We should build our own robotic gait trainer: a treadmill with body weight support and powered leg braces, for people relearning to walk after a stroke or spinal injury. Clinics ask because two therapists now move the legs by hand and tire within minutes. We'd build about 40 a year, each to order for one clinic, so repairs have to be possible on site.

Patients weigh up to 135 kg, stand 1.5 to 1.85 m tall and measure 320 to 450 mm across the hips. They arrive in wheelchairs up to 650 mm wide, pushed from behind. One therapist must get them from chair to standing and set every size without tools. Take up to 70 kg off them, steadily, while they bob with each step, at up to 2.5 km/h. The braces must carry a completely limp leg, yet let the patient lead when guidance is turned right down. Patients need a stop button within reach, and if the mains fails they must come down gently by hand.

In use it gets a bay 3.2 m long and 2 m wide, with open floor behind and on one side, under a 2.75 m ceiling. Nothing may be bolted to the building, and the machine must stay under 1,200 kg. It runs from a 230 V, 10 A socket at 2,000 W and has to pass IEC 60601-1. Aim for €60,000 in parts and labour. We have mills, lathes, saws, welding and an assembly bench. Our suppliers cast, mould, forge, extrude, laser-cut, bend, print, coil springs, harden, coat and make circuit boards.

# The design

**What a stride asks for**

- A hanging patient loads the rope with 135 × 9.81 ≈ 1,325 N, plus about 55 N of spreader: 1,380 N.
- Taking the thigh as 0.245 and the hip height as 0.53 of stature, the thigh runs from 368 to 453 mm and the hip from 795 to 981 mm above the belt.
- I assume the body bobs 20 mm each way, 1.4 times a second.
- A limp leg weighs about 22 kg. Held 28° forward it needs 22 × 9.81 × 0.44 × sin 28° ≈ 45 N m at the hip, plus about 10 for the brace.

**Getting a wheelchair under the rope**

| Choice | Alternative | Why it loses |
|---|---|---|
| Braces on a gate that swings aside | Braces that lift overhead | A seated head at 1.4 m plus 1.2 m of braces makes 2.6 m; the boom's underside is at 2.3 m |
| One column with a boom at 50° in plan | Two posts and a beam | Mirroring the column side makes the base 1,900 mm wide and closes the therapist's side |
| Springs for unloading | A 70 kg weight stack | Its inertia adds 70 × 0.02 × (2π × 1.4)² = 108 N each way |
| Belt and ball screw at each joint | Gearbox and motor in line on the joint | 310 + 27 + 88 + about 40 = 465 mm from the middle at the widest setting; with the rails straight, the grip's inner face is at 459 |

The gate's upright hinge stands behind the column and opens 150°. First the braces are locked at the top, the legs are folded and strapped, and the near handrail is let down. Two hand knobs on swing bolts hold the gate shut. Open, it could swing back into the patient, so a spring plunger on its upper arm is let down into the hinge block at the open stop. A push of 100 N at the braces' far end, about 1,350 mm from the hinge, puts 100 × 1,350 / 105 ≈ 1,290 N on the 8 mm pin, and bends it at 1,290 × 6.6 / 50 ≈ 170 MPa.

The leg drives have no brakes, so folded legs depend on their straps. One slipped hook would drop a leg on whoever is beside it, so each leg has two straps, with one reel on the inner hip plate and one behind the slider, at the price of two more hooks to fasten.

**Column and boom**

At the column the boom's sides are 149 mm high and 6.35 mm thick. The two sides alone give 1,380 × 900 / 47,000 = 26 MPa, against 235 MPa for the steel. The 12.7 mm floor plate keeps weight low, so the machine stands free on seven feet.

**Taking weight off without jerking**

An 8 mm rope runs from a drum, round a sprung pulley and over two boom pulleys. Two springs of 2.9 N/mm each pull the moving pulley down. It moves half the patient's bob, so the rope force changes by 10 × 5.86 / 2 = 29 N. A knee lever with its own springs is there to flatten this further.

A screw jack sets the tension. At full setting and mid-stroke the rope carries 2 × 2.93 × 290 / 2 = 850 N, or about 80 kg after the spreader. At full stroke the main springs pull 1.9 kN; the jack is rated at 2.5 kN.

Lifting needs 1,380 × 0.05 = 69 N m at the drum; the hoist gives 100. The bar travels 900 mm, which brings its hooks down to 1.1 m for a seated patient. The gearbox does not lock itself: a spring brake holds the load, and a pull knob on the column releases it. A centrifugal brake then limits the drum to 15 rpm, about 79 mm/s.

**Legs that drive and also yield**

Zero guidance rules out self-locking gears. Each joint has a 150 W motor, a 2:1 belt and a 12 mm ball screw on a 60 mm crank.

| | Hip | Knee |
|---|---|---|
| Screw lead | 2.5 mm | 4 mm |
| Continuous torque, crank square | 49 N m | 30 N m |
| Peak | 230 N m | 145 N m |
| Crank's lever at full flexion | 45 mm | 40 mm |
| Speed available, crank square, motor at 7,590 rpm | 150°/s | 240°/s |

At the hip's peak the screw carries 0.9 × 2 × 2π × 0.87 / 0.0025 = 3.9 kN. Its bearing takes 4.7 kN, the nut 4.9 and the load cell 5. Two needle bearings of 7.35 kN carry each joint. Steel posts with rubber sleeves stop it at both ends.

**A pelvis that floats**

Links 480 mm long form a parallelogram, which keeps the pelvis frame upright while it rises and falls. A tension spring pulls 1.5 kN at 132 mm from the pivot: 197 N m, balancing about 42 kg at the front pivots. Two screws trim it. Handwheels set the hip width; index pins and knobs set thigh and shank.

**The belt**

The motor drives the front roller at 4:1 and gives 14 N m, or about 300 N at the belt. That covers a friction coefficient of 0.22 under a full-weight patient. The deck rests on four cross bars; one of them under the whole patient sees 1,325 × 703 / 4 / 5,800 = 40 MPa.

**What forty a year means for the pieces**

The eight drive cover halves all differ, so each shape is needed only 40 times a year. Eight moulds would work against the cost aim, so the covers are printed.

| Pieces | Material | Process and what it asks |
|---|---|---|
| Welded frames of base, column, boom and gate | Mild steel | Laser-cut plate and sawn tube, welded, powder coated; flat parts and plain bends |
| Joint plates, links, pelvis carriers | 6061 aluminium | Laser-cut; bearing holes reamed in a jig |
| Actuator housings, sliders, thigh and shank bars | 6061 aluminium | Milled from block |
| Joint shafts | 16MnCr5 | Turned, case-hardened, ground, because needles run on them |
| Rope pulleys; drum | Acetal; 6061 | Turned; 60° flared grooves |
| Drive covers, gate head, junction boxes | PA12 | Powder printed, painted |
| Springs | Spring steel | Coiled, two hooks |
| Cuff rods | 420 stainless | Bent once, flat milled, then hardened |
| Grips | S355 tube | One bend |
| Deck | Phenolic laminate | Routed |

Motors, ball screws, bearings, hoist, jack, amplifiers, medical power supplies, load pin and screen are bought.

**Wires past moving joints**

Mains enters a box under the ramp and reaches the hood through a duct under the floor, clear of the rollers. An isolation transformer feeds the drives. The leg trunk climbs the column, crosses the gate hinge, and runs through an arm and the upper link to two boxes on the pelvis. The knee cables are coiled for thigh length and swing. Both grips carry a two-channel stop button.

**Building it, and repairing it under a low ceiling**

1. Weld the base; fit feet, treadmill and electrics.
2. Bolt on the column and lower the weight support in from above.
3. Add boom, rope and spreader, then gate, links, pelvis and legs.
4. Fit handrails, screen, power box and ramp.

Step 2 needs about 4.1 m of headroom, which a clinic lacks. Twelve plugged holes in the column's far wall therefore reach the screws of hoist, jack and guide, which leave through the front windows. With the joint's covers off, and at the hip the pad before them, an actuator comes out after its two trunnion pins, its crank pin and its plug.

**Check against the brief**

| Target | Verdict |
|---|---|
| 135 kg | Met by calculation for boom and hoist; not shown for the rope, whose breaking load at the splices must be set against the standard's safety factor before release; proof load to be tested |
| 1.5 to 1.85 m | Met: thigh 350 to 470 mm, hip 717 to 1,226 mm above the belt |
| Hips 320 to 450 mm | Met: 284 to 504 mm between uncompressed pads |
| 70 kg off, steadily | Force met, about 80 kg; steadiness to be tested |
| 2.5 km/h | Belt met: 3.2 km/h; legs keeping step with it to be tested |
| Limp leg | Peak met; the hip briefly exceeds its continuous 44 N m at 28°, so its root-mean-square torque over a stride is to be worked out, and heating to be tested |
| Patient can lead | To be tested |
| 650 mm wheelchair | Met: 764 mm between ramp sides |
| One therapist, no tools | Sizes met; transfer missed, because the ramp asks for a push of about 280 N; to be tested with a loaded chair once the folding ramp is there |
| Stop within reach; lowering by hand | Buttons on both grips; lowering to be tested |
| Bay 3.2 × 2 m | Met: 2,800 × 1,530 mm, about 1,770 wide with rails swung out; the column must stand on the open side, where the open gate reaches 760 mm to its hinge + 910 = 1,670 mm from the belt's middle, 720 past the base; a folding ramp would make it 1,960 + 950 = 2,910 long when folded in half, and 1,960 + 1,900 = 3,860 while it lies on the open floor behind |
| 2.75 m ceiling; 1,200 kg | Met: 2,460 mm; 1,000 kg |
| Nothing bolted down | Met: seven free-standing feet; tipping with the gate open to be tested |
| 230 V, 2,000 W | Not shown: transformer rated 2,000 VA, but drive supply, belt controller and logic supply are rated 1,200 + 180 × 8 + 150 = 2,790 W together; current limits that keep them under 2,000 W at the socket have still to be worked out; draw to be tested |
| IEC 60601-1 | To be tested |
| Repair on site | Access provided; to be tried on the first machine |
| €60,000 | Not costed; served by printed covers, laser-cut plate and one actuator design for four joints; parts and hours must be priced before release |

These weak spots remain in the model that follows, and the first must change before release:

- The ramp rises at 10.5°, so a 135 kg patient in a 20 kg chair needs a push of about 280 N, and can roll back onto the therapist. A folding ramp at 1 in 12, 158 × 12 ≈ 1,900 mm long, must replace it, and would cut the push to 155 × 9.81 / 12 ≈ 127 N. Its hinge, the foot under its fold, the weight to lift and what holds it folded have still to be worked out, and the model doesn't have it.
- The gate sweeps about half a metre past the present ramp's toe, and stands open well outside the base.
- By the same proportions, thighs run out at about 1.92 m of stature.

design.py (build123d, millimetres) builds the pieces and their assembly, and ends with product, the parts list, where each made piece names the folder of its shop programs. Its other words: bodies: what moves as one, the first standing still; joins: how the copies of a body hold; joints: a tree, each at 0 in the pose drawn; stops: copies that meet at the end of a range; loops: pins that close a linkage; couples: gears, screws, belts and cables; springs: their two ends; cables: drawn only; order: each copy with the way it comes from, and how far; show: about six seconds of the product at work; carries: the load of its use; yearly: how many are made in a year; spec: the ratings, loads, sizes and flows of such a product; drives: what moves each axis; tools: tool points with their payload. Part 1 of 7:

FILE: design.py
"""Gait trainer: treadmill, body weight support and a driven two-leg orthosis on a swinging gate.

x runs to the rear and is 0 on the rope, y is 0 on the middle of the belt, z is 0 on the floor.
Corner lists are (a, b) or (a, b, r): r > 0 rounds the corner, r < 0 chamfers it.
"""
import functools
import math
from collections import defaultdict
from contextlib import contextmanager

from build123d import *


# ---- Stock, threads, materials
GA16, GA14, GA11 = 1.52, 1.9, 3.04  # sheet gauges
IN3_16, IN1_4, IN3_8, IN1_2, IN5_8, IN3_4, INCH = 4.76, 6.35, 9.53, 12.7, 15.88, 19.05, 25.4  # plate and bar
TUBE_WALL = 3.2
PITCH = {3: 0.5, 4: 0.7, 5: 0.8, 6: 1, 8: 1.25, 10: 1.5, 12: 1.75, 16: 2}
CLEAR = {3: 3.4, 4: 4.5, 5: 5.5, 6: 6.6, 8: 9, 10: 11, 12: 13.5}
SUNK = 2.24  # ISO 10642 head, in thread diameters
BUTTON = {3: (5.7, 1.65), 4: (7.6, 2.2), 5: (9.5, 2.75), 6: (10.5, 3.3), 8: (14, 4.4)}  # ISO 7380 head
CAP = {3: 5.5, 4: 7, 5: 8.5, 6: 10, 8: 13, 10: 16, 12: 18}  # ISO 4762 head
HEX = {6: (10, 4), 8: (13, 5.3), 10: (16, 6.4), 12: (18, 7.5)}  # ISO 4017 head; these screws are threaded up to it
KEY = {3: 2.5, 4: 3, 5: 4, 6: 5, 8: 6, 10: 8, 12: 10}
BEARINGS = {"708": (8, 22, 7, 12.5), "3204": (20, 47, 20.6, 29), "1630": (19.05, 41.28, 12.7, 26)}  # bore, outside, width, inner ring
OTHER_BEARINGS = {
    "708": ("angular contact ball bearing 708A, 8 x 22 x 7, 30 degrees, 4.7 kN static along its axis", 12),
    "1630": ("ball bearing 1630-2RS, 3/4 x 1 5/8 x 1/2 inch", 66),
    "3204": ("double row ball bearing 3204-2RS, 20 x 47 x 20.6, 12.5 kN static", 160),
}
SEAT_PRESS, SLIP = 0.01, 0.03  # interference of a bearing in its seat; play of a pin that is put in by hand
STEEL, SHEET_STEEL, SHAFT_STEEL, STAINLESS = "mild steel S235", "steel DC01", "steel C45", "stainless steel 304"
STRONG_STEEL, ALLOY_STEEL = "structural steel S355", "alloy steel 42CrMo4"
ALU, SHEET_ALU, ACETAL, NYLON = "aluminium 6061-T6", "aluminium 5052-H32", "acetal (POM)", "PA12"
WHITE, GREY, BLACK = "#e3e6ea paint", "#75788a paint", "black paint"
SILVER, ZINC, BLACK_PLASTIC = "aluminium", "zinc steel", "black plastic"


def sin(degrees):
    return math.sin(math.radians(degrees))


def cos(degrees):
    return math.cos(math.radians(degrees))


def polar(radius, degrees, centre=(0, 0)):
    return centre[0] + radius * cos(degrees), centre[1] + radius * sin(degrees)


def circle_of(count, radius, first=0, centre=(0, 0)):
    return [polar(radius, first + 360 * k / count, centre) for k in range(count)]


def grid(first, second):
    return [(a, b) for a in first for b in second]


def both(size, middle=0):
    return middle - size, middle + size


def shifted(points, by):
    return [(a + by[0], b + by[1]) for a, b in points]


# ---- Base
BASE_FRONT, BASE_REAR, BASE_TOP, BASE_HALF = -1078, 778, 160, 500
NEAR_EDGE, FAR_EDGE = -580, 950  # overall width 1530
FRONT_ROUND, REAR_ROUND, SKIRT_ROUND = 72, 100, 45
FOOT_D, FOOT_HIGH = 79, 38
FOOT_HEXAGON = (24, 8)  # for a spanner, which goes in under the open front and rear of the base
FLOOR_TOP, STEP_UNDER = FOOT_HIGH + IN1_2, BASE_TOP - IN1_2
SKIRT_BOTTOM, SKIRT_SEAM, SKIRT_RISE, SKIRT_END = 3, -975, 680, 392
HOOD_REAR, HOOD_TOP, HOOD_SEAM = -518, 262, -573
HOOD_UNDER = HOOD_TOP - IN3_16
HOOD_SCREW, HOOD_CORNER = (-647, 147), (-950, -380)
HOOD_POSTS = [*grid([HOOD_SCREW[0]], both(BASE_HALF - IN3_16 - IN3_4 / 2)), *grid([BASE_FRONT + IN3_16 + IN3_4 / 2], both(320))]
NEAR_PLAN = [(SKIRT_SEAM, -BASE_HALF), (205, -BASE_HALF, SKIRT_ROUND), (285, NEAR_EDGE, SKIRT_ROUND), (BASE_REAR, NEAR_EDGE, REAR_ROUND), (BASE_REAR, -SKIRT_END)]
FAR_PLAN = [(BASE_REAR, SKIRT_END), (BASE_REAR, FAR_EDGE, REAR_ROUND), (550, FAR_EDGE, SKIRT_ROUND), (330, 690, SKIRT_ROUND), (330, BASE_HALF, SKIRT_ROUND), (SKIRT_SEAM, BASE_HALF)]
FRONT_PLAN = [(SKIRT_SEAM, BASE_HALF), (BASE_FRONT, BASE_HALF, FRONT_ROUND), (BASE_FRONT, -BASE_HALF, FRONT_ROUND), (SKIRT_SEAM, -BASE_HALF)]
HOOD_PLAN = [(HOOD_SEAM, -BASE_HALF), (HOOD_REAR, -BASE_HALF, SKIRT_ROUND), (HOOD_REAR, BASE_HALF, SKIRT_ROUND), (HOOD_SEAM, BASE_HALF)]
SKIRT_SLOTS, SKIRT_SLITS, SKIRT_DRAIN = [(-893, 54), (-778, 54)], (176, 187, 198), (583, 28)
MIDDLE_FEET = grid([-100], both(440))  # they are set from above, through the steps
FEET = [*grid([-1014], both(436)), *MIDDLE_FEET, *grid([718], both(500)), (690, 860)]
FRAME_END, RAIL_Y, RAIL_FRONT = BASE_REAR - IN3_16, 366, -660  # the frame inside the skirts
RAIL_MIDDLE, RAIL_OUT = RAIL_Y + IN1_2 / 2, RAIL_Y + IN1_2
FAR_RIBS, NEAR_RIB, RIB_LENGTHS = (470, 640), 620, (420, 190)
POLE, POLE_D, POLE_SOCKET_D, POLE_SOCKET_WALL, POLE_SOCKET_TOP, POLE_SCREWS = (-1006, -428), 63.5, 76.2, 5.9, 250, (110, 220)
POSTS, POST_BOLTS = grid([678], both(480)), circle_of(4, 23, 45)

# ---- Treadmill
BELT_TOP, BELT_THICK, BELT_HALF = 155, 2, 340
ROLLER_D, ROLLER_WALL, ROLLER_HALF, ROLLERS = 88.9, 3.2, 361, (-605, 718)
ROLLER_SLEEVE, ROLLER_INNER = (INCH, 3), ROLLER_HALF + 2 - BEARINGS["1630"][2]
ROLLER_Z = BELT_TOP - BELT_THICK - ROLLER_D / 2
AXLE_HALF, TAKE_UP_SCREWS, TAKE_UP_LONG, RAMP_BOLT = 385, (85, 127), 28.575, (792, 140)
DECK_ENDS, DECK_TOP, CROSS_BAR, CROSS_BARS = (-555, 668), 152.7, 38.1, (-470, -115, 240, 595)
DECK_HALF, LEDGE_ENDS, LEDGE_WIDE = RAIL_Y - 2, (-500, 625), 28.575
DECK_SCREW_Y = RAIL_Y - LEDGE_WIDE / 2
DECK_SCREWS, LEDGE_TOP = grid(CROSS_BARS, both(DECK_SCREW_Y)), DECK_TOP - IN3_4 - CROSS_BAR
GUARD, GUARD_AT, GUARD_SCREWS = (*both(52), -48, 14), (692, 388), grid(both(32), [0])
ROLLER_PULLEY_D, MOTOR_PULLEY_D, ROLLER_PULLEY_Y, ROLLER_PULLEY_WIDE = 128, 32, 344, 17
RIBS, RIB_PITCH, RIB_ANGLE, RIB_GROOVE = 6, 2.34, 40, (0.5, 2.25)  # ISO 9982 profile PJ; the groove's floor and depth
PULLEY_WINDOW = (ROLLERS[0] - 150, ROLLERS[0] + 50, 339, RAIL_Y - 1)
BELT_MOTOR, BELT_MOTOR_FACE, MOTOR_SLIDE = (-798, FLOOR_TOP + IN1_2 + 63), 290, 9  # it follows the front roller, which takes up the running belt
DRAINS, DRAIN_D, SHIELD_DRAIN = grid((-630, 50, 735), (-120, 240)), 10, (-700, 352)  # what is spilt on the belt runs out under the base
KERB, KERB_TOP = (RAIL_FRONT - INCH, RAIL_FRONT, -RAIL_OUT, PULLEY_WINDOW[2]), FLOOR_TOP + IN3_8  # with the bulkhead on it, it parts the belt's bay from the electrics
BULKHEAD_ENDS, BULKHEAD_SCREWS = (-360, 337), grid([RAIL_FRONT - 9], (-330, -10, 310))
MOTOR_FEET, MOTOR_PLATE_BOLTS = grid(both(55), (-170, -40)), grid(both(55), (-205, -105))

# ---- Electrics under the hood
TRAY, TRAY_Z = (-1053, -700, -378, 45), FLOOR_TOP + 15
TRAY_TOP, TRAY_PILLARS = TRAY_Z + IN3_16, grid((-1045, -710), (-369, -170, 34))
UNITS = {  # length along y, width, height, places on the tray
    "Drive supply": (295, 127, 41, [(-975, -215)]),
    "Computer": (110, 170, 55, [(-810, -310)]),
    "Servo amplifier": (115, 24, 75, [(-885 + 30 * k, -170) for k in range(6)]),
    "Belt controller": (100, 150, 60, [(-810, -30)]),
}
STOP_BOARD, STOP_BOARD_AT, STOP_BOARD_HOLES = (104, 80), (-980, -5), grid(both(46), both(34))
STOP_PLUGS = {"supply": (-28, -33), "near stop": (-6, -33), "computer": (22, -33), "coil 1": (-28, 33), "coil 2": (-6, 33), "far stop": (22, 33)}
TRANSFORMER, CONTACTORS, TERMINALS = (-975, 150), [(-1020, 330), (-960, 330)], (-880, 420)
FRAME_EARTH, LID_EARTH = (-780, -412), (-880, -412)
BOARD_LIFT, BOARD_THICK, CABLE_WAY_D = 10, 1.6, 8

# ---- Column and boom. They stand at an angle in plan: u runs from the rope to the column, v across
BOOM_ANGLE, COLUMN_HALF, COLUMN_BACK, SHELL_FLAT = 50, 100, 1056, 10
COLUMN_TOP, BAND_TOP, BOOM_TOP = 2190, 2260, 2455
COLUMN_IN, BOOM_IN, BOOM_UNDER_LID = COLUMN_HALF - IN3_8, COLUMN_HALF - IN1_4, BOOM_TOP - IN3_16
PANEL_Y, FRONT_FRAME, PANEL = 625, (394, 655), (408, 642)
PANEL_SCREWS, PANEL_STUDS = grid((422, 630), (190, 578, 965, 1062, 1605, 2148)), [(540, 1022), (615, 1022), (605, 1000)]
FOOT_BOLTS = [(815, 65), (875, -10), (925, -65), (1000, -65), (1000, 55), (1075, -58), (1075, 58), (1120, 0)]
FOOT_DOWELS, TRUNK_HOLE, TRUNK_EXIT_ANGLE, TRUNK_EXIT_Z = [(940, 0), (1075, 0)], (865, 50), 25, 1250
GUSSET_BOLTS, HEAD_BOLTS = [(790, 72), (825, 50)], [(935, -79), (1030, -79), (1122, -24), (1122, 24)]
BOOM_TIP_UNDER, BOOM_FALL, THROAT_ROUND = 2348, 4.3, 45
BOOM_TIES, LID_SCREW_V, RIB_V = (130, 450, 760), 60, 17
TIE_UNDER, RIB_UNDER, HALVING_Z = 2390, 2366, 2414  # ties and ribs are halved into each other
THROAT_SCREWS, OUTLET_SCREWS, CAP_SCREWS = grid((430, 610), [617]), circle_of(2, 38, BOOM_ANGLE + 90), grid([35], both(60))
RECEIVER, RECEIVER_OUT, RECEIVER_SCREWS = (180, 485, 2362, 2435), 22, grid((215, 410), [2372])
RECEIVER_AT, RECEIVER_UNIT = (330, 2402), (100, 44, 16)
RECEIVER_EARS = grid(both(RECEIVER_UNIT[0] / 2 + 6, RECEIVER_AT[0]), [RECEIVER_AT[1]])
ROPE_LEAVES = BOOM_TIP_UNDER - 4
ROPE_D, SHEAVE_R, SHEAVE_D, SHEAVE_WIDE, SHEAVE_Z = 8, 40, 92, 30, 2402
GROOVE_R, GROOVE_FLARE = 4.25, 60  # the sheaves' groove: its root, and the angle between its flanks
SHEAVE_SEAT, CIRCLIP_GROOVE, CIRCLIP_THICK = 46.94, (49.5, 1.85), 1.75  # for a 3204 bearing and a circlip DIN 472 47 x 1.75
SHEAVE_BEARING, LOAD_PIN_ENDS, LOAD_PIN_PLAY = BEARINGS["3204"], (-49, 17), 0.3  # from the near rib's outer face; the play is on each side
LOAD_ANGLE, PIN_KEEPER, PIN_KEEPER_SCREWS = -45, (*both(23), 6.5, 26.5), grid(both(15), [16.5])  # the keeper's edge lies along the rope's resultant

# ---- Weight support inside the column, in u, v and z
SPRING_U, BACKBONE, BACKBONE_V = 905, (855, 1055, 230, 2120), COLUMN_IN - IN3_8
BACKBONE_SCREWS = grid((875, 1025), (260, 850, 1400, 2090))
GUIDE_TOP, GUIDE_HIGH, GUIDE_RODS, GUIDE_STROKE = 1150, 50.8, grid(both(30, SPRING_U), [0]), 70
GUIDE_SCREWS = grid(both(37, SPRING_U), (GUIDE_TOP - 38, GUIDE_TOP - 13))
BUFFER_LONG, STROKE_SENSOR, STROKE_SENSOR_AT = 40, (50, 30, 44), (SPRING_U, 1380)
TOP_PLATE_Z, GUIDE_ROD_LONG = GUIDE_TOP + 3, GUIDE_HIGH + 6 + GUIDE_STROKE + BUFFER_LONG
TOP_PLATE_TOP = TOP_PLATE_Z + IN5_8
MOVING_SHEAVE_Z, CHEEK_HALF = TOP_PLATE_TOP + SHEAVE_D / 2 + 2, 52  # the rim runs so near the plate that a slack rope stays in the groove
CHEEK_SCREWS, SPRING_EYES, EYE_REACH = both(26, SPRING_U), grid([SPRING_U], both(42)), 25
MAIN_SPRING = {"wire": 5.5, "outer": 43.5, "coils": 58, "free": 400}
MAIN_SPRING_LONG, PRELOAD_RANGE = 520, (-135, 100)
BOTTOM_PLATE_TOP = TOP_PLATE_Z - 2 * EYE_REACH - MAIN_SPRING_LONG
JACK_Z, JACK_SCREWS, JACK_NUT_SCREWS, JACK_LEAD = 345, grid(both(28), both(22)), circle_of(2, 19), 4
LEVER_ARM, LEVER_DROP, LEVER_ROD = 80, 100, 380
LEVER_PIN = (958, TOP_PLATE_Z + IN5_8 / 2)
LEVER_POST = (LEVER_PIN[0] + LEVER_ARM, LEVER_PIN[1] + GUIDE_STROKE / 2 + LEVER_ROD)
LEVER_SPRING, LEVER_SPRING_V = {"wire": 3.2, "outer": 26, "coils": 61, "free": 328}, 34  # one on each side of the lever
HOOK_PIN, HOOK_SLEEVE, HOOK_GROOVE, HOOK_END = (12.04, 9.5), (15, 12.5), 4, LEVER_SPRING_V + 7  # diameters, and those of the grooves for the hooks
ROD_TIES = grid(both(130, LEVER_ROD / 2), [0])
DRUM_R, DRUM_Z, HOIST_RANGE, HOIST_SCREWS = 50, 2010, (-340, 560), circle_of(4, 42.5, 45)
DRUM_RANGE = (HOIST_RANGE[0] - 2 * GUIDE_STROKE, HOIST_RANGE[1])  # the drum also winds in what the sprung pulley pays out under a hanging patient
DRUM_U = SPRING_U + SHEAVE_R + DRUM_R
HOIST_FACE, WORM, HOIST_END = -3, (50, 39), -330  # from the drum's axis
RELEASE_PIVOT, RELEASE_ARM, RELEASE_TRAVEL, RELEASE_AT = (2, -300), 92, 16, (830, 1400)  # the brake's lever, and its handle on the far wall
DRUM_V, DRUM_WIDE, DRUM_FLANGE, DRUM_KEYWAY, DRUM_RECESS = -4.5, 63, (DRUM_R + 12, 4), (8, 15.8), (30, 6)
DRUM_CORE, DRUM_LONG, DRUM_SCREWS = DRUM_R - ROPE_D / 2, DRUM_WIDE - GA11, circle_of(5, 34)[:4]  # the outer flange is a plate, which shuts the rope's eye in
ANCHOR_D, ANCHOR_FLAT, ANCHOR_DEEP = 12, 19, 9  # the pin for that eye; the floor of its notch, from the axis; the notch's depth
ANCHOR_AT, ROPE_ANCHOR_Z, ROPE_TURNS = (0, -ANCHOR_FLAT - ROPE_D - 0.5 - ANCHOR_D / 2), 55, 4  # 2.2 turns stay on with the rope run right out
DRUM_TURN = 180 - 360 * ROPE_TURNS % 360  # as the drum stands, with the rope leaving over the moving sheave
DRUM_LEAD, DRUM_GROOVE_FLOOR, DRUM_LAND = 8.4, 4.6, DRUM_CORE + 3  # a left-hand groove, flared as the sheaves' is; the rope bears on its floor and both flanks
DRUM_GROOVE_TURNS, DRUM_RELIEF = 5.25, (DRUM_CORE - 0.2, 11)  # from the anchor to the relief at the flange; the relief's radius and width
DRUM_GROOVE_START = ROPE_ANCHOR_Z - DRUM_LEAD * DRUM_GROOVE_TURNS
DRUM_KEEPER_D, KEEPER_GAP = 26, 2  # the keepers leave less than a rope's thickness over the turns and round the sheave's rim
DRUM_KEEPERS = circle_of(4, DRUM_R + ROPE_D / 2 + KEEPER_GAP + DRUM_KEEPER_D / 2 + 0.5, -45)[:3]
SHEAVE_KEEPER_D = 10
SHEAVE_KEEPERS = [polar((SHEAVE_D + SHEAVE_KEEPER_D) / 2 + KEEPER_GAP, angle, (0, MOVING_SHEAVE_Z)) for angle in both(54, -90)]
UNIT_SCREWS, ACCESS_D = [*GUIDE_SCREWS, *shifted(JACK_SCREWS, (SPRING_U, JACK_Z)), *shifted(HOIST_SCREWS, (DRUM_U, DRUM_Z))], 20

# ---- Spreader
SPREADER_Z, SPREADER_BAR, SPREADER_HALF, HANGER_Y = 1930, 57.15, 267, 203
SPREADER_IN, THIMBLE, THIMBLE_Z = SPREADER_BAR - 2 * IN3_16, (28, 18), -4
HANGER_BOTTOM, HANGER_HALF, HANGER_WIDE, HANGER_EYE, HANGER_NECK = 1789, 78, 7, 1793, 20
SHACKLE_LONG, SHACKLE_HALF, HOOK_LONG, HOOK_WIDE, HOOK_WIRE = 41, 10, 90, 45, 6

# ---- Gate
HINGE, HINGE_D, HINGE_BLOCKS, HINGE_BLOCK_HIGH, HINGE_BOLTS = (812, 760), 31.75, (749, 1062), 76.2, (-24, 0, 24)
HINGE_BLOCK_X, HINGE_GAP, HINGE_HUB, HINGE_SLEEVE = (762, 844), 3.2, 57.15, (60.325, 14.287)
HINGE_BEARING = (50.8, 23.8, 27.8, 45.6)  # spherical plain bearing GEZ104: outside, outer ring's width, inner ring's width, sphere
HINGE_SEAT, HINGE_PRESS = sum(HINGE_BEARING[1:3]) / 2 - HINGE_GAP, 0.04
ARM_ANGLE, ARM_WIDE, ARM_HIGH, ARM_ENTRY, GATE_OPEN = -72, 50.8, 95.25, 90, 150
ARMS = (HINGE_BLOCKS[0] - HINGE_BLOCK_HIGH / 2 - HINGE_GAP - 0.5 - ARM_HIGH / 2, HINGE_BLOCKS[1] + HINGE_BLOCK_HIGH / 2 + HINGE_GAP + ARM_HIGH / 2)
ARM_DOUBLER = (40, 680, 50)  # a strip along the side of each arm: its ends and its height
LATCH_OUT, TAB_OUT, TAB_SPAN, TAB_HIGH, TAB_NOTCH = 120, 20, (85, 135), 62, 41.5  # from the hinge's axis and the arms' faces
LATCH_SLOT, LATCH_EYE, KNOB_TURNS = 14.5, 25, 3  # for a swing bolt DIN 444 M12
GATE_CATCH = (95, 44)  # the plunger that holds the gate open: along the upper arm from the hinge, and beside it
CHEEK_IN, CHEEK_OUT, COVER_PILLAR = 45, 45 + IN3_8, 30  # across
COVER_IN, COVER_OUT = CHEEK_OUT + COVER_PILLAR, CHEEK_OUT + COVER_PILLAR + GA11
GATE_FRONT, GATE_TOP, GATE_BOTTOM, GATE_BACK, GATE_CHAMFER = 930, 1398, 527, 1168, 1135
HEAD_SEAM, HEAD_BACK, HEAD_UNDER, HEAD_SCREWS = 1145, 1215, 1255, (1000, 1100)
COVER_SCREWS = [*grid((988, 1108), (583, 1348)), (918, 907), (1108, 907)]
FRONT_COVERS, FRONT_COVER_HIGH, FRONT_COVER_SCREWS = (670, 1110), 250, both(100)
HANDLE_X, HANDLE_SCREWS = 1051, both(58, 1170)

# ---- Parallelogram
LINK_LENGTH, LINK_HIGH, LIFT_RANGE = 480, 47, (-23, 42)
LOWER_FRONT, UPPER_FRONT = (380, 905), (502, 1265)
LOWER_REAR, UPPER_REAR = (LOWER_FRONT[0] + LINK_LENGTH, LOWER_FRONT[1]), (UPPER_FRONT[0] + LINK_LENGTH, UPPER_FRONT[1])
END_PLAY, LOWER_AXLE_D, UPPER_AXLE_D = 0.6, 16, 20  # the play on each side leaves room for the plates' tolerance and their paint
LOWER_IN = CHEEK_OUT + 3 + END_PLAY
LOWER_OUT, UPPER_OUT, UPPER_RISE = LOWER_IN + IN3_4, IN1_2 / 2 + IN5_8, 68
SPACER_IN = UPPER_OUT + 3 + END_PLAY / 2
STRIP, STRIP_SCREWS, LOWER_TIE = (180, 440, 32), ((203, 0), (417, 0)), (260, 0)  # from the front pivot
UPPER_SCREWS = [(50 - LINK_LENGTH, 52), (-290, 83), (-60, 83)]  # from the rear pivot
TAIL_PIN, FINGER_HALF, FINGER_LONG, TIE_D = (134, 52), 12, 73, 24.5
STOP_RADIUS, STOP_ANGLE, STOP_TIE = 70, -LIFT_RANGE[1], (27, 20, 16)  # from the rear pivot; buffer, bar and spigots
FINGER_ANGLE = STOP_ANGLE + LIFT_RANGE[0] - math.degrees(math.asin((FINGER_HALF + STOP_TIE[0] / 2) / STOP_RADIUS))
LOCK_RADIUS, LOCK_PIN, LOCK_THREAD, LOCK_TRAVEL = 60, 8, 30, 10  # the plunger that parks the orthosis at the top; its nose stays clear of the link's end play
BALANCE_SPRING, BALANCE_ANCHOR = {"wire": 8.5, "outer": 66, "coils": 44, "free": 475}, (1089, 635)
ANCHOR_TRAVEL, ANCHOR_HALF, DRAW_Y, DRAW_SEAT, HOOK_TUBE = (-25, 135), 79, 68, 562, (IN3_4, 3.4)  # two screws draw the anchor down from where the spring is slack, and trim it both ways

# ---- Pelvis
GUIDE_X, GUIDE_Z, GUIDE_D, SPINDLE_Z, SPINDLE_LEAD = 327, (948, 1198), 20, 1142, 3
LEG_Y, LEG_NARROW, LEG_WIDE = 245, 200, 310  # pelvis 290 to 510 between the hip pads, which give 3
LEG_TUBE, LEG_WALL, LEG_CORNER, LEG_BAR = 41.275, 6.35, 1, 28.2
PLATE_IN, PLATE_OUT = LEG_TUBE / 2, LEG_TUBE / 2 + IN1_4
END_PLATE_Y, SLIDER = LEG_WIDE + PLATE_OUT, (-26, 26, 925, 1220)
SLIDER_SCREWS, SPINDLE_NUT_SCREWS = grid(both(14), (1000, 1095)), circle_of(2, 15, 90)
HANDWHEEL_D, PAD_CLAMP, PAD_CLAMP_SCREWS = 102, (460, 997), grid([460], both(19, 997))
PAD_BAR, CLAMP_ROD_D, PAD_RODS, PAD_PLATE_X = (38.1, 57.15), 15.875, grid(both(25), [PAD_CLAMP[1]]), 124  # pelvis pad, its face 130 behind the hip axis
PAD_ROD_LONG, STRAP_SLOT_Y = 380, 118  # the harness's pelvis straps are buckled through slots beside the cushion
POST_X, POST_SCREWS, POST_FOOT_SCREWS = 365, grid([0], (1245, 1345)), grid([365 + 1.5 * IN3_4], (1215, 1258))
BACK_ARM_Z, BACK_COLLAR, BACK_CLAMP_X, BACK_PAD = 1462, (26, 310, 345), 322, (204, 1340, 1595, 70)
BACK_BOSS, POST_SIDE_SCREWS = (38.1, 8), grid([POST_X + 1.5 * IN3_4], (1287, 1300))
BACK_SPIGOT = (12, 110)  # the arm draws out 80 on it
JUNCTION, JUNCTION_AT, JUNCTION_DEEP, JUNCTION_SOCKETS = (122, 92), (449, 1154), 42.6, (-36, -7)
JUNCTION_VENT = (18, -6, 34)  # a stub at the rear of each box: its length and its place
LEG_BOARD, LEG_BOARD_HOLES, LEG_PLUGS, LEG_BOARD_WAYS = (110, 80), grid(both(51), both(36)), (26, -12), grid(both(46), [-8])

# ---- Legs, each about its hip or knee axis in (x, z); w runs outward from the leg's middle plane
HIP, THIGH, THIGH_TRAVEL, SHANK_TRAVEL, INDEX_PITCH = (-26, 1060), 350, 120, 80, 10
HIP_RANGE, KNEE_RANGE, CRANK, HUB_R = (-25, 45), (0, 80), 60, 20
HIP_CRANK_ANGLE, KNEE_CRANK_ANGLE, HIP_TRUNNION, KNEE_TRUNNION = -80, 155, (215, -20), (-66, 209)
TRUNNION_FLANGE, TRUNNION_SCREWS, POST_SPIGOT = (25, 2.5), circle_of(2, 8.5), 8
HIP_STOPS, KNEE_STOPS, STOP_D = [polar(40, -26), polar(40, -174)], [polar(35, 121), polar(30, 68)], 16
HEEL_ANGLE, HEEL_LONG = -28.5, 33  # the knuckle's heel meets the rear stop just past full flexion
HIP_COVER_SCREWS, KNEE_COVER_SCREWS = [*HIP_STOPS, (280, -38)], [*KNEE_STOPS, (-96, 78), (-38, 168)]
POT_SCREWS, CUP_SCREWS, HIP_POT_ANGLE, KNEE_POT_ANGLE = circle_of(2, 17.5), circle_of(2, 17.5, 50), 0, 90
CUP_D, CUP_FLANGE, THRUST_WASHER = 24, (43, 2.5), 1  # round a needle bearing HK1212
NEEDLE_BEARING_BORE = 12  # shaft diameter, inside the needles
NEEDLE_BEARING_OD = 18  # outside diameter, once pressed in
NEEDLE_BEARING_L = 12  # width
NEEDLE_BEARING_NEEDLE = 2  # needle diameter
NEEDLE_BEARING_N = 17  # needles
NEEDLE_BEARING_WALL = 1.0  # cup wall
WEB_ENDS, WEB_Z = (48, 188), 11.5  # the tube that makes one beam of the two hip plates
WEB_SCREWS, STRAP_REEL = grid((60, 118, 176), both(8, WEB_Z)), (353, -13)
PAD_PIVOT, KNEE_PLATE_SCREWS = (276, 88), grid(both(8), (59, 79))
HIP_PAD, HIP_PAD_THICK, PAD_ARM_W = ((-5, -20), (40, -20), 95), 10, 41.5  # on the patient's side of the hip cover
PAD_HUB_D, PAD_SPIGOT, PAD_PIN, PAD_PIN_HOLE, PAD_PIN_R, PAD_PIN_ANGLE = 42, 12, 6, 9, 14, -33  # a pin in a wider hole ends the pad's swing
PAD_SWING = round(2 * math.degrees(math.asin((PAD_PIN_HOLE - PAD_PIN) / 4 / PAD_PIN_R)), 1)
THIGH_TUBE, THIGH_BAR_END, THIGH_INDEX, THIGH_KNOB, THIGH_STOP, THIGH_CUFF = (50, 230), -298, 215, 205, 185, 130  # the tube's sizes from the knee
SHANK_TUBE, SHANK_BAR, SHANK_INDEX, SHANK_KNOB, SHANK_STOP = (-240, -45), (-322, -100), -222, -214, -195
KNOB_LUG, LUG_SCREWS = (INCH, IN3_4, 46), grid([-5], both(14))  # behind each tube, for its clamp knob
SHANK_CUFFS, SPIGOT_END, SPIGOT_SCREWS = (-153, -304), -95, (-60, -82)
CUFF_ROD_D, CUFF_REAR, CUFF_FRONTS, CUFF_BEND, CUFF_SCREWS = 12.7, 100, (-24, -101), 20, grid([0], both(12))
CUFF_REACHES = (172, 130)  # inward, at the thigh and at the shank, whose rods pass outside the lower links when the leg is folded
CUFF_BAR, CUFF_CLAMPS, CUFF_ROD_UNDER, CUFF_FLAT = (38.1, 34.925), (44, 22), 14, 0.9  # the thigh's rod stands out so far that it slides past the knee cover
LIFTER_Z, LIFTER_SCREWS, LIFTER_KNOB, LIFTER_PEG = (-137, -112), (-104, -145), (-89, -124), (-160, -86)
HIP_OUTLINE = [(-64, -30), (-55, 6), (-26, 31), (20, 37), (100, 40), (200, 42), (280, 41), (304, 33), (313, 8), (314, -35), (309, -70), (287, -97), (245, -113), (195, -124), (160, -126), (135, -111), (116, -88), (92, -76),
               (62, -80), (30, -93), (-4, -98), (-40, -86), (-59, -60)]
KNEE_OUTLINE = [(30, 5), (20, -40), (-8, -68), (-44, -80), (-76, -74), (-106, -50), (-131, 0), (-151, 60), (-162, 120), (-162, 180), (-150, 228), (-120, 252), (-80, 256), (-48, 250), (-29, 230), (-25, 195), (-25, 150),
                (-23, 120), (-10, 107), (8, 101), (25, 85), (31, 50)]
COVER_RIM = [(0, 0), (10, 0.2), (20, 1), (28, 3), (34, 6.5), (38.5, 12), (41, 20)]  # w, and how far the outline has drawn in
COVER_WALL, DOME_W, HIP_DOME, KNEE_DOME = 2.5, 52, (0, -32, 61), (-44, -10, 65)
HIP_PLUG, KNEE_INLET, PLUG_W = (283, -99, -68), (-139, 240, 115), -11  # place on the rim, and the way it points
HIP_OUTLET = (-64, -35, 180)  # the knee's cable leaves the dome here, toward the front
OUTLET_W, KNEE_COIL, INLET_COLLAR = -31, 22, (20, -9, 5)
SOCKET_BAR, SOCKET_BAR_IN = (34.925, 9.525), 18  # the sockets sit on a bar between the hip plates, and the covers carry no wires
DRIVE_PLUG, DRIVE_PLUG_SCREWS = (36, 24, 9), grid([-10], both(7))
HIP_DRIVE_PLUG, KNEE_DRIVE_PLUG = ((150, -14), 180), ((-64, 134), -90)  # place on the outer plate, and the way that the actuator's leads leave
CLIP_REACH = 11
HIP_CLIP, KNEE_CLIP = (75, HIP_OUTLET[1] + CLIP_REACH), (KNEE_DRIVE_PLUG[0][0] + CLIP_REACH, 162)  # their screws

# ---- Actuator: z along the screw from the trunnion, x toward the motor
HOUSING_HALF, HOUSING_WIDE, BELT_CENTRES, MOTOR_FACE, MOTOR_SCREWS = 12.5, 39, 42.8, -7.5, circle_of(4, 13)
MOTOR_TAKE_UP = 1  # each way, in the housing's slots
MOTOR_STEP, SCREW_SEAT = (BELT_CENTRES - 21.5, 72, -32, 32, 10), (BEARINGS["708"][1] - SEAT_PRESS, BEARINGS["708"][2])
PULLEY_DS, PULLEY_Z, BELT_Z, BELT_WIDE = (29.8, 14.5), -26, -25, 9  # HTD 3M, 32 and 16 teeth
SCREW_TAIL, END_STOP, PUSH_TUBE, CELL_LONG, EYE_LONG, NUT_LONG = -36.5, (16.5, 2), 102, 13, 27, 24
SHAFT_FLAT, PULLEY_HUB = 0.5, (13, 7)  # for the pulleys' set screws
HIP_LEAD, KNEE_LEAD, HIP_SCREW_END, KNEE_SCREW_END = 2.5, 4, 129, 130
CELL_COIL, CELL_COIL_START, CELL_TIE_Z = (14.5, 5), 88, 68  # the load cell's lead is coiled round the push tube: radius and turns; from the trunnion; from the nut

# ---- Handrails, about the post's axis
POST_D, POST_WALL, POST_FOOT, POST_TOP, POST_CAP = 88.9, 3.2, (108, 192, 250), 680, (90, 705, 583)
POST_FOOT_SCREWS_Z, POST_CAP_SCREWS_Z, POST_SCREW_ANGLES, POST_KNOB_Z, POST_BOLT_SEAT = (210, 236), (620, 662), (30, 150), 692, 178  # on the side toward the belt
POST_SPIGOT_R, POST_PIN, POST_PIN_Z = POST_D / 2 - POST_WALL - 0.25, 85, 621
RAIL_SWING, POST_PIN_PITCH, DOG_Z, DOG_TIP, STEM_GROOVE_FLOOR = 8, 25, 641, 22.2, 21.4  # a pin hole for each width: straight, and swung out once or twice
STEM_D, STEM_ENDS, RAIL_HUB, HUB_SCREW_Z = 50.8, (358, 833), (84, 738, 845), 767
RAIL_LIFT, CONDUIT, CONDUIT_TOP = 200, (9.525, 0.9), 730  # the stop button's cable passes the post pin in a tube
STEM_HOLES, CONDUIT_X = range(-2 * POST_PIN_PITCH, RAIL_LIFT + POST_PIN_PITCH + 1, POST_PIN_PITCH), IN1_4 + (CONDUIT[0] - STEM_D) / 2
POST_PIN_DRAWN = 68  # drawn out this far, the pin is clear of the stem and still rests in the cap
RAIL_RANGE = (POST_CAP[1] - RAIL_HUB[1], RAIL_LIFT)
STEM_STOP_Z = POST_CAP[2] - RAIL_RANGE[1] - CAP[6] / 2
RAIL_ARM, RAIL_ARM_WIDE, RAIL_ARM_TOP, RAIL_ARM_UNDER, RAIL_ARM_CHAMFER = (-458, -35.5), 57, 835, (760, 742), 10
GRIP_D, GRIP_Z, GRIP_START, GRIP_CORNER, GRIP_BEND, GRIP_ANGLE, GRIP_RISE = 41.275, 804, -140, -878, 70, 54, 278
GRIP_HOLES, GRIP_STUD, GRIP_DOG, GRIP_WALL = range(-80, 121, 40), 34, (6, 4), IN3_16  # the knob's dog point is shorter than the wall is thick
GRIP_KNOB_X, GRIP_GUIDE_UNDER, STOP_BOX_ALONG, STOP_BOX_SCREWS = -298, 768, 152, grid(both(22), [0])

# ---- Screen
POLE_TOP, POLE_HEAD, POLE_COLLAR, POLE_CABLE_Z = 1370, (78, 1298, 1388, 1400), (95, 295), 150
POLE_HEAD_SCREWS = circle_of(3, 20, 30)
SCREEN_X, SCREEN_BACK, SCREEN_Z, SCREEN_WIDE, VESA_Z = -1000, -1058, (1428, 1775), 560, 1620
VESA = grid(both(50), both(50, VESA_Z))  # VESA 100, M4
GUSSET_Y, GUSSET_FEET, GUSSET_SCREWS = both(30), (-1088, -1073), (1465, 1500)

# ---- Ramp and power box
RAMP_HALF, RAMP_TOP, RAMP_BREAK, RAMP_TOE, RAMP_SLOPE, RAMP_KERB = RAIL_MIDDLE + IN3_4 / 2, 158, 850, 1690, 10.5, 20
RAMP_STRINGER, RAMP_SCREWS, RAMP_RIBS = (60, 722), (90, 402, 712), (135, 360, 585)  # down the slope from the break
RAMP_UNDER, RAMP_BAR, RAMP_BAR_HALF = RAMP_TOP - IN3_16, (38.1, 28.575), RAIL_MIDDLE - IN3_4 / 2 - 1  # the bar under the landing
BOX, BOX_Y, BOX_BOLTS = (FRAME_END, 885, 5, 120), (-355, 145), grid((-280, 70), [FOOT_HIGH + IN1_2 / 2])
FAN, FAN_SCREWS = (843, 75), grid(both(25), both(25))  # 60 mm fan, holes 50 apart
EARTH_STUD = (-300, 90)
DUCT_AT, DUCT_ANGLE, DUCT_LONG, DUCT_HALF, DUCT_UNDER, DUCT_FLANGE = (715, -262), 34, 355, 34, 12, 18  # under the floor, from the power box to the near step
DUCT_SCREWS, DUCT_HOLE, DUCT_HOLE_D = grid((-335, -40), both(DUCT_HALF + 11)), (-290, 0), 50
BOX_TOP_SCREWS, BOX_REAR_SCREWS, INLET, NETWORK_SOCKET, LOGIC_SUPPLY = (795, 865), (22, 100), (-250, 50), (-180, 99), (829, 0)
GLANDS, GLAND_LONG = grid(range(-285, -191, 31), [21.5]), 23  # in the box's front wall, sheltered by the floor plate
SUPPLY_SCREWS, SUPPLY_LIFT, BOX_DRAINS = grid(both(30), both(60)), 10, grid([785], (-140, 110))


# ======== Sketches and features
X, Y, Z = Vector(1, 0, 0), Vector(0, 1, 0), Vector(0, 0, 1)
AXES = {"X": X, "Y": Y, "Z": Z}
CUT = Mode.SUBTRACT
PIECES, FEATURES, _holes = {}, {}, []


def edges_through(corners, closed=True):
    """Lines and arcs along a corner list."""
    spots, marks = [Vector(c[0], c[1]) for c in corners], []
    for k, (corner, spot) in enumerate(zip(corners, spots)):
        size = corner[2] if len(corner) > 2 else 0
        if not size:
            marks.append((spot, None, spot))
            continue
        back, on = (spots[k - 1] - spot).normalized(), (spots[(k + 1) % len(spots)] - spot).normalized()
        half = back.get_angle(on) / 2
        reach = size * cos(half) / sin(half) if size > 0 else -size
        crown = spot + (back + on).normalized() * (size / sin(half) - size) if size > 0 else None
        marks.append((spot + back * reach, crown, spot + on * reach))
    edges = []
    for k, (start, crown, end) in enumerate(marks):
        if (end - start).length > 1e-6:
            edges.append(Edge.make_line(start, end) if crown is None else Edge.make_three_point_arc(start, crown, end))
        following = marks[(k + 1) % len(marks)][0]
        if (closed or k + 1 < len(marks)) and (following - end).length > 1e-6:
            edges.append(Edge.make_line(end, following))
    return edges


def shape(corners):
    return Face(Wire(edges_through(corners)))


def rect(a0, a1, b0, b1, r=0):
    return shape([(a0, b0, r), (a1, b0, r), (a1, b1, r), (a0, b1, r)])


def disc(d, at=(0, 0)):
    return Face(Wire.make_circle(d / 2, Plane((*at, 0))))


def slot(first, second, width):
    """An obround between two centres."""
    along = Vector(*second) - Vector(*first)
    return Pos(*first) * Rot(0, 0, math.degrees(math.atan2(along.Y, along.X))) * rect(-width / 2, along.length + width / 2, *both(width / 2), width / 2)


def inset(corners, gap):
    """An open corner list, moved to its left."""
    spots = [Vector(c[0], c[1]) for c in corners]
    ways = [(b - a).normalized() for a, b in zip(spots, spots[1:])]
    moved = []
    for corner, spot, before, after in zip(corners, spots, [ways[0], *ways], [*ways, ways[-1]]):
        spot = spot + Z.cross(before + after) * (gap / (1 + before.dot(after)))
        moved.append((spot.X, spot.Y, corner[2] - math.copysign(gap, before.cross(after).Z) if len(corner) > 2 and corner[2] else 0))
    return moved


def folded(corners, thickness):
    """The section of a bent sheet that lies to the left of a corner list."""
    return shape([*corners, *inset(corners, thickness)[::-1]])


def sketch(axis, level, *faces):
    """Lays faces square to an axis: (y, z) for X, (x, z) for Y, (x, y) for Z. They extrude along the axis."""
    plane = {"X": Plane.YZ.offset(level), "Y": Plane.XZ.offset(-level), "Z": Plane.XY.offset(level)}[axis]
    laid = [plane * face for face in faces]
    return [face if face.normal_at().dot(AXES[axis]) > 0 else -face for face in laid]


def half_section(corners):
    """(radius, z) corners, to revolve about Z."""
    return sketch("Y", 0, shape(corners))


def ring_section(outside, inside, z0, z1, chamfered=0):
    return half_section([(inside / 2, z0), (outside / 2, z0, -chamfered), (outside / 2, z1, -chamfered), (inside / 2, z1)])


def on(side, level, points=((0, 0),)):
    """Places on a face that looks toward side, such as "-Y"; their z points out of it."""
    out = AXES[side[1]] * (1 if side[0] == "+" else -1)
    origin = {"X": lambda a, b: (level, a, b), "Y": lambda a, b: (a, level, b), "Z": lambda a, b: (a, b, level)}[side[1]]
    return [Location(Plane(origin(*p[:2]), x_dir=Y if side[1] == "X" else X, z_dir=out)) for p in points]


def face_of(sign, axis="Y"):
    return ("+" if sign > 0 else "-") + axis


def axis_of(place):
    return Plane(place).z_dir


def _hole(part, places, section, **hole):
    """Cuts a hole of that half section at each place, and notes it for the piece's programs."""
    _holes.extend(dict(hole, at=place.position, along=-axis_of(place), before=part.part) for place in places)
    tool = Solid.revolve(half_section([(0, 0), *section])[0], 360, Axis.Z)
    add([place * tool for place in places], mode=CUT)


def _floor(d, depth, blind):
    return [(d / 2, -depth), (0, -depth - 0.3 * d * blind)]


def drilled(part, places, d, depth, blind=False, lead_in=0, **hole):
    mouth = [(d / 2 + lead_in, 0), (d / 2, -lead_in)] if lead_in else [(d / 2, 0)]
    _hole(part, places, [*mouth, *_floor(d, depth, blind)], d=d, depth=depth, blind=blind, **({"sunk": d + 2 * lead_in} if lead_in else {}), **hole)


def reamed(part, places, d, depth, blind=False):
    drilled(part, places, d, depth, blind, lead_in=0.3, ream=True)


def clearance(part, places, thread, depth):
    drilled(part, places, CLEAR[thread], depth)


def countersunk(part, places, thread, depth):
    d, head = CLEAR[thread], SUNK * thread
    _hole(part, places, [(head / 2, 0), (d / 2, (d - head) / 2), *_floor(d, depth, False)], d=d, depth=depth, blind=False, sunk=head)


def tapped(part, places, thread, depth, blind=False, pitch=None):
    """A blind thread is drilled three pitches deeper than it is tapped."""
    pitch = pitch or PITCH[thread]
    core = round(thread - pitch + 0.001, 1)
    rest = [(thread / 2, -depth), (core / 2, -depth), *_floor(core, depth + 3 * pitch, True)] if blind else _floor(thread, depth, False)
    _hole(part, places, [(thread / 2, 0), *rest], d=core, depth=depth + 3 * pitch * blind, blind=blind, tap=thread, pitch=pitch, tap_depth=depth)


def _piece(words):
    def register(function):
        @functools.cache
        @functools.wraps(function)
        def build():
            _holes.clear()
            solid = function()
            FEATURES[build] = (_holes[0]["before"] if _holes else solid, _holes[:])
            return solid

        folder = function.__name__.removeprefix("make_")
        PIECES[folder.replace("_", " ").capitalize()] = words if "bought" in words else {"folder": folder, **words}
        return build

    return register


def made(material, finish, **words):
    return _piece({"material": material, "finish": finish, **words})


def bought(name, material, finish, grams, *threads, **words):
    return _piece({"bought": name, "material": material, "finish": finish, "grams": grams, **({"threads": list(threads)} if threads else {}), **words})


def stud(d, z0, z1, pitch=None):
    return {"male": True, "d": d, "pitch": pitch or PITCH[d], "from": [0, 0, z0], "to": [0, 0, z1]}


def sockets(places, d, depth, pitch=None):
    return [{"male": False, "d": d, "pitch": pitch or PITCH[d], "from": list(p.position), "to": list(p.position - axis_of(p) * depth)} for p in places]


# ======== Standard parts
def _hex_socket(top, across, depth):
    extrude(sketch("Z", top - depth, shape(circle_of(6, across / 2 / cos(30)))), depth, mode=CUT)


def _shank(d, length):
    return [(0, -length), (d / 2, -length, -0.1 * d)]


def make_cap_screw(d, length):
    with BuildPart() as part:
        revolve(half_section([*_shank(d, length), (d / 2, 0), (CAP[d] / 2, 0), (CAP[d] / 2, d, -0.08 * d), (0, d)]))
        _hex_socket(d, KEY[d], 0.55 * d)
    return part.part


def make_button_screw(d, length):
    head, high = BUTTON[d]
    with BuildPart() as part:
        revolve(half_section([*_shank(d, length), (d / 2, 0), (head / 2, 0), (head / 2, 0.15 * high), (0.45 * head, 0.4 * high), (0.4 * d, high), (0, high)]))
        _hex_socket(high, 0.62 * d, 0.6 * high)
    return part.part


def make_sunk_screw(d, length):
    with BuildPart() as part:
        revolve(half_section([*_shank(d, length), (d / 2, (1 - SUNK) * d / 2), (SUNK * d / 2, 0), (0, 0)]))
        _hex_socket(0, 0.62 * d, 0.4 * d)
    return part.part


def make_set_screw(d, length):
    with BuildPart() as part:
        revolve(half_section([*_shank(d, length), (d / 2, 0), (0, 0)]))
        _hex_socket(0, d / 2, 0.5 * d)
    return part.part


def make_hex_screw(d, length):
    across, high = HEX[d]
    with BuildPart() as part:
        extrude(sketch("Z", 0, shape(circle_of(6, across / 2 / cos(30)))), high)
        revolve(half_section([*_shank(d, length), (d / 2, 0), (0, 0)]))
    return part.part


def make_dowel(d, length):
    with BuildPart() as part:
        revolve(ring_section(d, 0, 0, length, 0.4))
    return part.part


def make_insert(d, length):
    with BuildPart() as part:
        revolve(ring_section(d + 1, d, -length, 0))
    return part.part


def make_grommet(d, length):
    """For a hole of diameter d, which squeezes it."""
    bore, tight = d / 2 - 2, d / 2 + 0.15
    with BuildPart() as part:
        revolve(half_section([(bore, -length), (tight, -length, -0.8), (tight, 0), (d / 2 + 3, 0), (d / 2 + 3, 2, 1), (bore, 2)]))
    return part.part


def make_inner_ring(size):
    bore, _, width, ring = BEARINGS[size]
    with BuildPart() as part:
        revolve(ring_section(ring, bore, 0, width))
    return part.part


def make_outer_ring(size):
    _, outside, width, ring = BEARINGS[size]
    land, gap = outside / 2 - 0.3 * (outside - ring) / 2, ring / 2 + 0.05
    with BuildPart() as part:
        revolve(half_section([(gap, 0.3), (land, 0.3), (land, 0), (outside / 2, 0), (outside / 2, width), (land, width), (land, width - 0.3), (gap, width - 0.3)]))
    return part.part


def nut(d, across, high):
    with BuildPart() as part:
        extrude(sketch("Z", 0, shape(circle_of(6, across / 2 / cos(30)))), high)
        extrude(sketch("Z", 0, disc(d)), high, mode=CUT)
    return part.part


def sleeve(outside, inside, length, chamfered=0):
    with BuildPart() as part:
        revolve(ring_section(outside, inside, 0, length, chamfered))
    return part.part


def lock_nut(d, across, high, collar):
    with BuildPart() as part:
        add(nut(d, across, high))
        revolve(half_section([(d / 2, high), (0.47 * across, high), (0.47 * across, high + collar, -0.35 * collar), (d / 2, high + collar)]))
    return part.part


def flanged_bush(bore, outside, length, flange, thick):
    """The flange stands on z = 0; the bore has its running clearance."""
    with BuildPart() as part:
        revolve(half_section([(bore / 2 + 0.025, thick - length), (outside / 2, thick - length, -0.3), (outside / 2, 0), (flange / 2, 0), (flange / 2, thick), (bore / 2 + 0.025, thick)]))
    return part.part


def tapped_pin(d, length, thread, depth):
    """A round bar with a thread in each end."""
    with BuildPart() as part:
        revolve(ring_section(d, 0, 0, length, 0.5))
        tapped(part, on("+Z", length) + on("-Z", 0), thread, depth, blind=True)
    return part.part


def bar(section, length):
    with BuildPart() as part:
        extrude(sketch("Z", 0, section), length)
    return part.part


def box_section(wide, high, wall, r=0):
    return Face(rect(*both(wide / 2), *both(high / 2), r).outer_wire(), [rect(*both(wide / 2 - wall), *both(high / 2 - wall), max(r - wall, 0)).outer_wire()])


def tube_section(d, wall):
    return Face(disc(d).outer_wire(), [disc(d - 2 * wall).outer_wire()])

def star_knob(d, high, thread, length, lobes=5):
    """The hub stands on z = 0, the stud points down; a negative length is the depth of a threaded bush."""
    hub = max(0.22 * d, thread * 0.8)
    tip = _shank(thread, length) if length > 0 else [(0, -length), (thread / 2, -length)]
    with BuildPart() as part:
        revolve(half_section([*tip, (thread / 2, 0), (hub, 0), (hub, 0.35 * high), (d / 2, 0.7 * high), (d / 2, high, 0.12 * high), (0, high)]))
        extrude(sketch("Z", 0, *(disc(0.36 * d, at) for at in circle_of(lobes, 0.55 * d))), high, mode=CUT)
    return part.part


def standoff(across, length, thread, screw):
    """Hexagon pillar: a stud below z = 0, a thread in its top."""
    with BuildPart() as part:
        extrude(sketch("Z", 0, shape(circle_of(6, across / 2 / cos(30)))), length)
        extrude(sketch("Z", -screw, disc(thread)), screw)
        extrude(sketch("Z", 0.3 * length, disc(thread)), length, mode=CUT)
    return part.part


# ======== Base: a welded steel frame inside three skirts
DUCT_FRAME = Pos(*DUCT_AT) * Rot(0, 0, DUCT_ANGLE)
DUCT_PLAN = [(-DUCT_HALF - DUCT_FLANGE, FOOT_HIGH - GA14), (-DUCT_HALF, FOOT_HIGH - GA14, GA14), (-DUCT_HALF, DUCT_UNDER, 2 * GA14),
             (DUCT_HALF, DUCT_UNDER, 2 * GA14), (DUCT_HALF, FOOT_HIGH - GA14, GA14), (DUCT_HALF + DUCT_FLANGE, FOOT_HIGH - GA14)]


def unit_ears(long, at=(0, 0)):
    return [(at[0], at[1] + y) for y in both(long / 2 + 6)]


@made(STEEL, WHITE)
def make_floor_plate():
    with BuildPart() as part:
        extrude(sketch("Z", FOOT_HIGH, shape([*inset(NEAR_PLAN, IN3_16)[1:], *inset(FAR_PLAN, IN3_16)[:-1], *inset(FRONT_PLAN, IN3_16)[1:-1]])), IN1_2)
        extrude(sketch("Z", FOOT_HIGH, rect(*PULLEY_WINDOW, 2)), IN1_2, mode=CUT)
        tapped(part, on("+Z", FLOOR_TOP, FEET), 12, IN1_2)
        tapped(part, on("+Z", FLOOR_TOP, [*shifted(MOTOR_PLATE_BOLTS, (BELT_MOTOR[0], BELT_MOTOR_FACE)), TRANSFORMER]), 8, IN1_2)
        tapped(part, on("+Z", FLOOR_TOP, TRAY_PILLARS), 5, IN1_2)
        tapped(part, on("+Z", FLOOR_TOP, [ear for at in [*CONTACTORS, TERMINALS] for ear in unit_ears(60, at)] + [FRAME_EARTH]), 4, IN1_2)
        tapped(part, on("+X", FRAME_END, BOX_BOLTS), 6, 14, blind=True)
        tapped(part, [DUCT_FRAME * place for place in on("+Z", FLOOR_TOP, DUCT_SCREWS)], 5, IN1_2)
        drilled(part, [DUCT_FRAME * place for place in on("+Z", FLOOR_TOP, [DUCT_HOLE])], DUCT_HOLE_D, IN1_2)
        drilled(part, on("+Z", FLOOR_TOP, DRAINS), DRAIN_D, IN1_2)
    return part.part


@made(STEEL, WHITE)
def make_kerb():
    """It is seal welded to the floor plate and the near rail, and ends at the pulley's window."""
    with BuildPart() as part:
        extrude(sketch("Z", FLOOR_TOP, rect(*KERB)), IN3_8)
        tapped(part, on("+Z", KERB_TOP, BULKHEAD_SCREWS), 5, IN3_8)
    return part.part


BULKHEAD_PLAN = [(KERB[0], HOOD_UNDER - 5), (KERB[0], KERB_TOP, 2 * GA14), (KERB[1] + 3, KERB_TOP)]


@made(SHEET_STEEL, WHITE)
def make_bulkhead():
    """It catches what the belt throws off, and its foot drips beyond the kerb, on the belt's side."""
    with BuildPart() as part:
        extrude(sketch("Y", BULKHEAD_ENDS[0], folded(BULKHEAD_PLAN, GA14)), BULKHEAD_ENDS[1] - BULKHEAD_ENDS[0])
        clearance(part, on("+Z", KERB_TOP + GA14, BULKHEAD_SCREWS), 5, GA14)
    return part.part


@made(SHEET_STEEL, WHITE)
def make_cable_duct():
    """It takes the mains and the earth past the rollers, outside the treadmill's bay."""
    with BuildPart() as part:
        extrude(sketch("X", -DUCT_LONG, folded(DUCT_PLAN, GA14)), DUCT_LONG)
        clearance(part, on("+Z", FOOT_HIGH, DUCT_SCREWS), 5, GA14)
    return part.part


@made(SHEET_STEEL, WHITE)
def make_pulley_shield():
    """Shuts the pulley's window from below."""
    x0, x1, y0, y1 = PULLEY_WINDOW
    with BuildPart() as part:
        extrude(sketch("Z", FOOT_HIGH - GA11, rect(x0 - 10, x1 + 10, y0 - 10, y1 + 10, 6)), GA11)
        drilled(part, on("+Z", FOOT_HIGH, [SHIELD_DRAIN]), DRAIN_D, GA11)
    return part.part


@made(STEEL, WHITE)
def make_frame_rail():
    with BuildPart() as part:
        extrude(sketch("Y", -IN1_2 / 2, rect(RAIL_FRONT, FRAME_END, FLOOR_TOP, STEP_UNDER)), IN1_2)
        slots = [slot((RAIL_FRONT - 20, ROLLER_Z), (ROLLERS[0] + 10, ROLLER_Z), 19.3), slot((ROLLERS[1] - 15, ROLLER_Z), (FRAME_END + 20, ROLLER_Z), 19.3)]
        extrude(sketch("Y", -IN1_2 / 2, *slots), IN1_2, mode=CUT)
        for side, x in (("-X", RAIL_FRONT), ("+X", FRAME_END)):
            tapped(part, on(side, x, grid([0], TAKE_UP_SCREWS)), 6, 14, blind=True)
    return part.part


def frame_rib(length):
    with BuildPart() as part:
        extrude(sketch("X", -IN1_2 / 2, rect(0, length, FLOOR_TOP, STEP_UNDER)), IN1_2)
        extrude(sketch("X", -IN1_2 / 2, slot((60, 95), (120, 95), 44)), IN1_2, mode=CUT)  # cable way
    return part.part


@made(STEEL, WHITE)
def make_column_rib():
    return frame_rib(RIB_LENGTHS[0])


@made(STEEL, WHITE)
def make_post_rib():
    return frame_rib(RIB_LENGTHS[1])


@made(STEEL, WHITE)
def make_deck_ledge():
    with BuildPart() as part:
        extrude(sketch("X", LEDGE_ENDS[0], rect(*both(LEDGE_WIDE / 2), LEDGE_TOP - IN3_4, LEDGE_TOP)), LEDGE_ENDS[1] - LEDGE_ENDS[0])
        tapped(part, on("+Z", LEDGE_TOP, grid(CROSS_BARS, [0])), 6, IN3_4)
    return part.part


@made(STEEL, BLACK)
def make_cross_bar():
    """It lies loose on the ledges until the deck is screwed down, so that an endless belt can be changed."""
    with BuildPart() as part:
        extrude(sketch("Y", -DECK_HALF, box_section(CROSS_BAR, CROSS_BAR, IN3_16, 6)), 2 * DECK_HALF)
        drilled(part, on("+Z", CROSS_BAR / 2, grid([0], both(DECK_SCREW_Y))), 8, CROSS_BAR)
    return part.part


@made(SHEET_STEEL, WHITE)
def make_roller_guard():
    """Covers the nip at the belt's edge."""
    with BuildPart() as part:
        extrude(sketch("Z", BASE_TOP, rect(*GUARD, 6)), GA11)
        countersunk(part, on("+Z", BASE_TOP + GA11, GUARD_SCREWS), 4, GA11)
    return part.part


def step_plate(sign):
    """The tread beside the belt; the far one carries the column."""
    plan = inset(FAR_PLAN, IN3_16)[1:-1] if sign > 0 else inset(NEAR_PLAN, IN3_16)[-2:0:-1]
    post = POSTS[sign > 0]
    with BuildPart() as part:
        extrude(sketch("Z", STEP_UNDER, shape([(HOOD_SEAM, sign * RAIL_Y), (FRAME_END, sign * RAIL_Y), *plan, (HOOD_SEAM, sign * (BASE_HALF - IN3_16))])), IN1_2)
        drilled(part, on("+Z", BASE_TOP, [post]), 16, IN1_2)
        drilled(part, on("+Z", BASE_TOP, [MIDDLE_FEET[sign > 0]]), ACCESS_D, IN1_2)
        tapped(part, [Pos(*post) * Rot(0, 0, -sign * RAIL_SWING) * place for place in on("+Z", BASE_TOP, POST_BOLTS)], 8, IN1_2)
        tapped(part, on("+Z", BASE_TOP, shifted(GUARD_SCREWS, (GUARD_AT[0], sign * GUARD_AT[1]))), 4, IN1_2)
        if sign > 0:
            drilled(part, on("+Z", BASE_TOP, [from_column(*TRUNK_HOLE)]), 50, IN1_2)
            reamed(part, on("+Z", BASE_TOP, [from_column(*pin) for pin in FOOT_DOWELS]), 12, IN1_2)
            tapped(part, on("+Z", BASE_TOP, [from_column(*bolt) for bolt in FOOT_BOLTS]), 10, IN1_2)
    return part.part


@made(STEEL, WHITE)
def make_near_step():
    return step_plate(-1)


@made(STEEL, WHITE)
def make_far_step():
    return step_plate(1)


def side_skirt(plan, sign):
    face = on(face_of(sign), sign * BASE_HALF, [HOOD_SCREW])
    with BuildPart() as part:
        extrude(sketch("Z", SKIRT_BOTTOM, folded(plan, IN3_16)), HOOD_UNDER - SKIRT_BOTTOM)
        trims = [rect(HOOD_SEAM, BASE_REAR + 1, BASE_TOP, HOOD_TOP), rect(SKIRT_RISE - 10, BASE_REAR + 1, 0, FOOT_HIGH)]
        extrude(sketch("Y", NEAR_EDGE - 1, *trims), FAR_EDGE - NEAR_EDGE + 2, mode=CUT)
        vents = [*(slot((x - 5, z), (x + 5, z), 6) for x, z in SKIRT_SLOTS), *(slot((x - 16, 28), (x - 16, 52), 5) for x in SKIRT_SLITS)]
        extrude(sketch("Y", sign * BASE_HALF, *vents), -sign * IN3_16, mode=CUT)
        clearance(part, face, 8, IN3_16)
        if sign < 0:
            drilled(part, on("-Y", NEAR_EDGE, [SKIRT_DRAIN]), 8, IN3_16)
    return part.part


@made(STEEL, WHITE)
def make_near_skirt():
    return side_skirt(NEAR_PLAN, -1)


@made(STEEL, WHITE)
def make_far_skirt():
    return side_skirt(FAR_PLAN, 1)
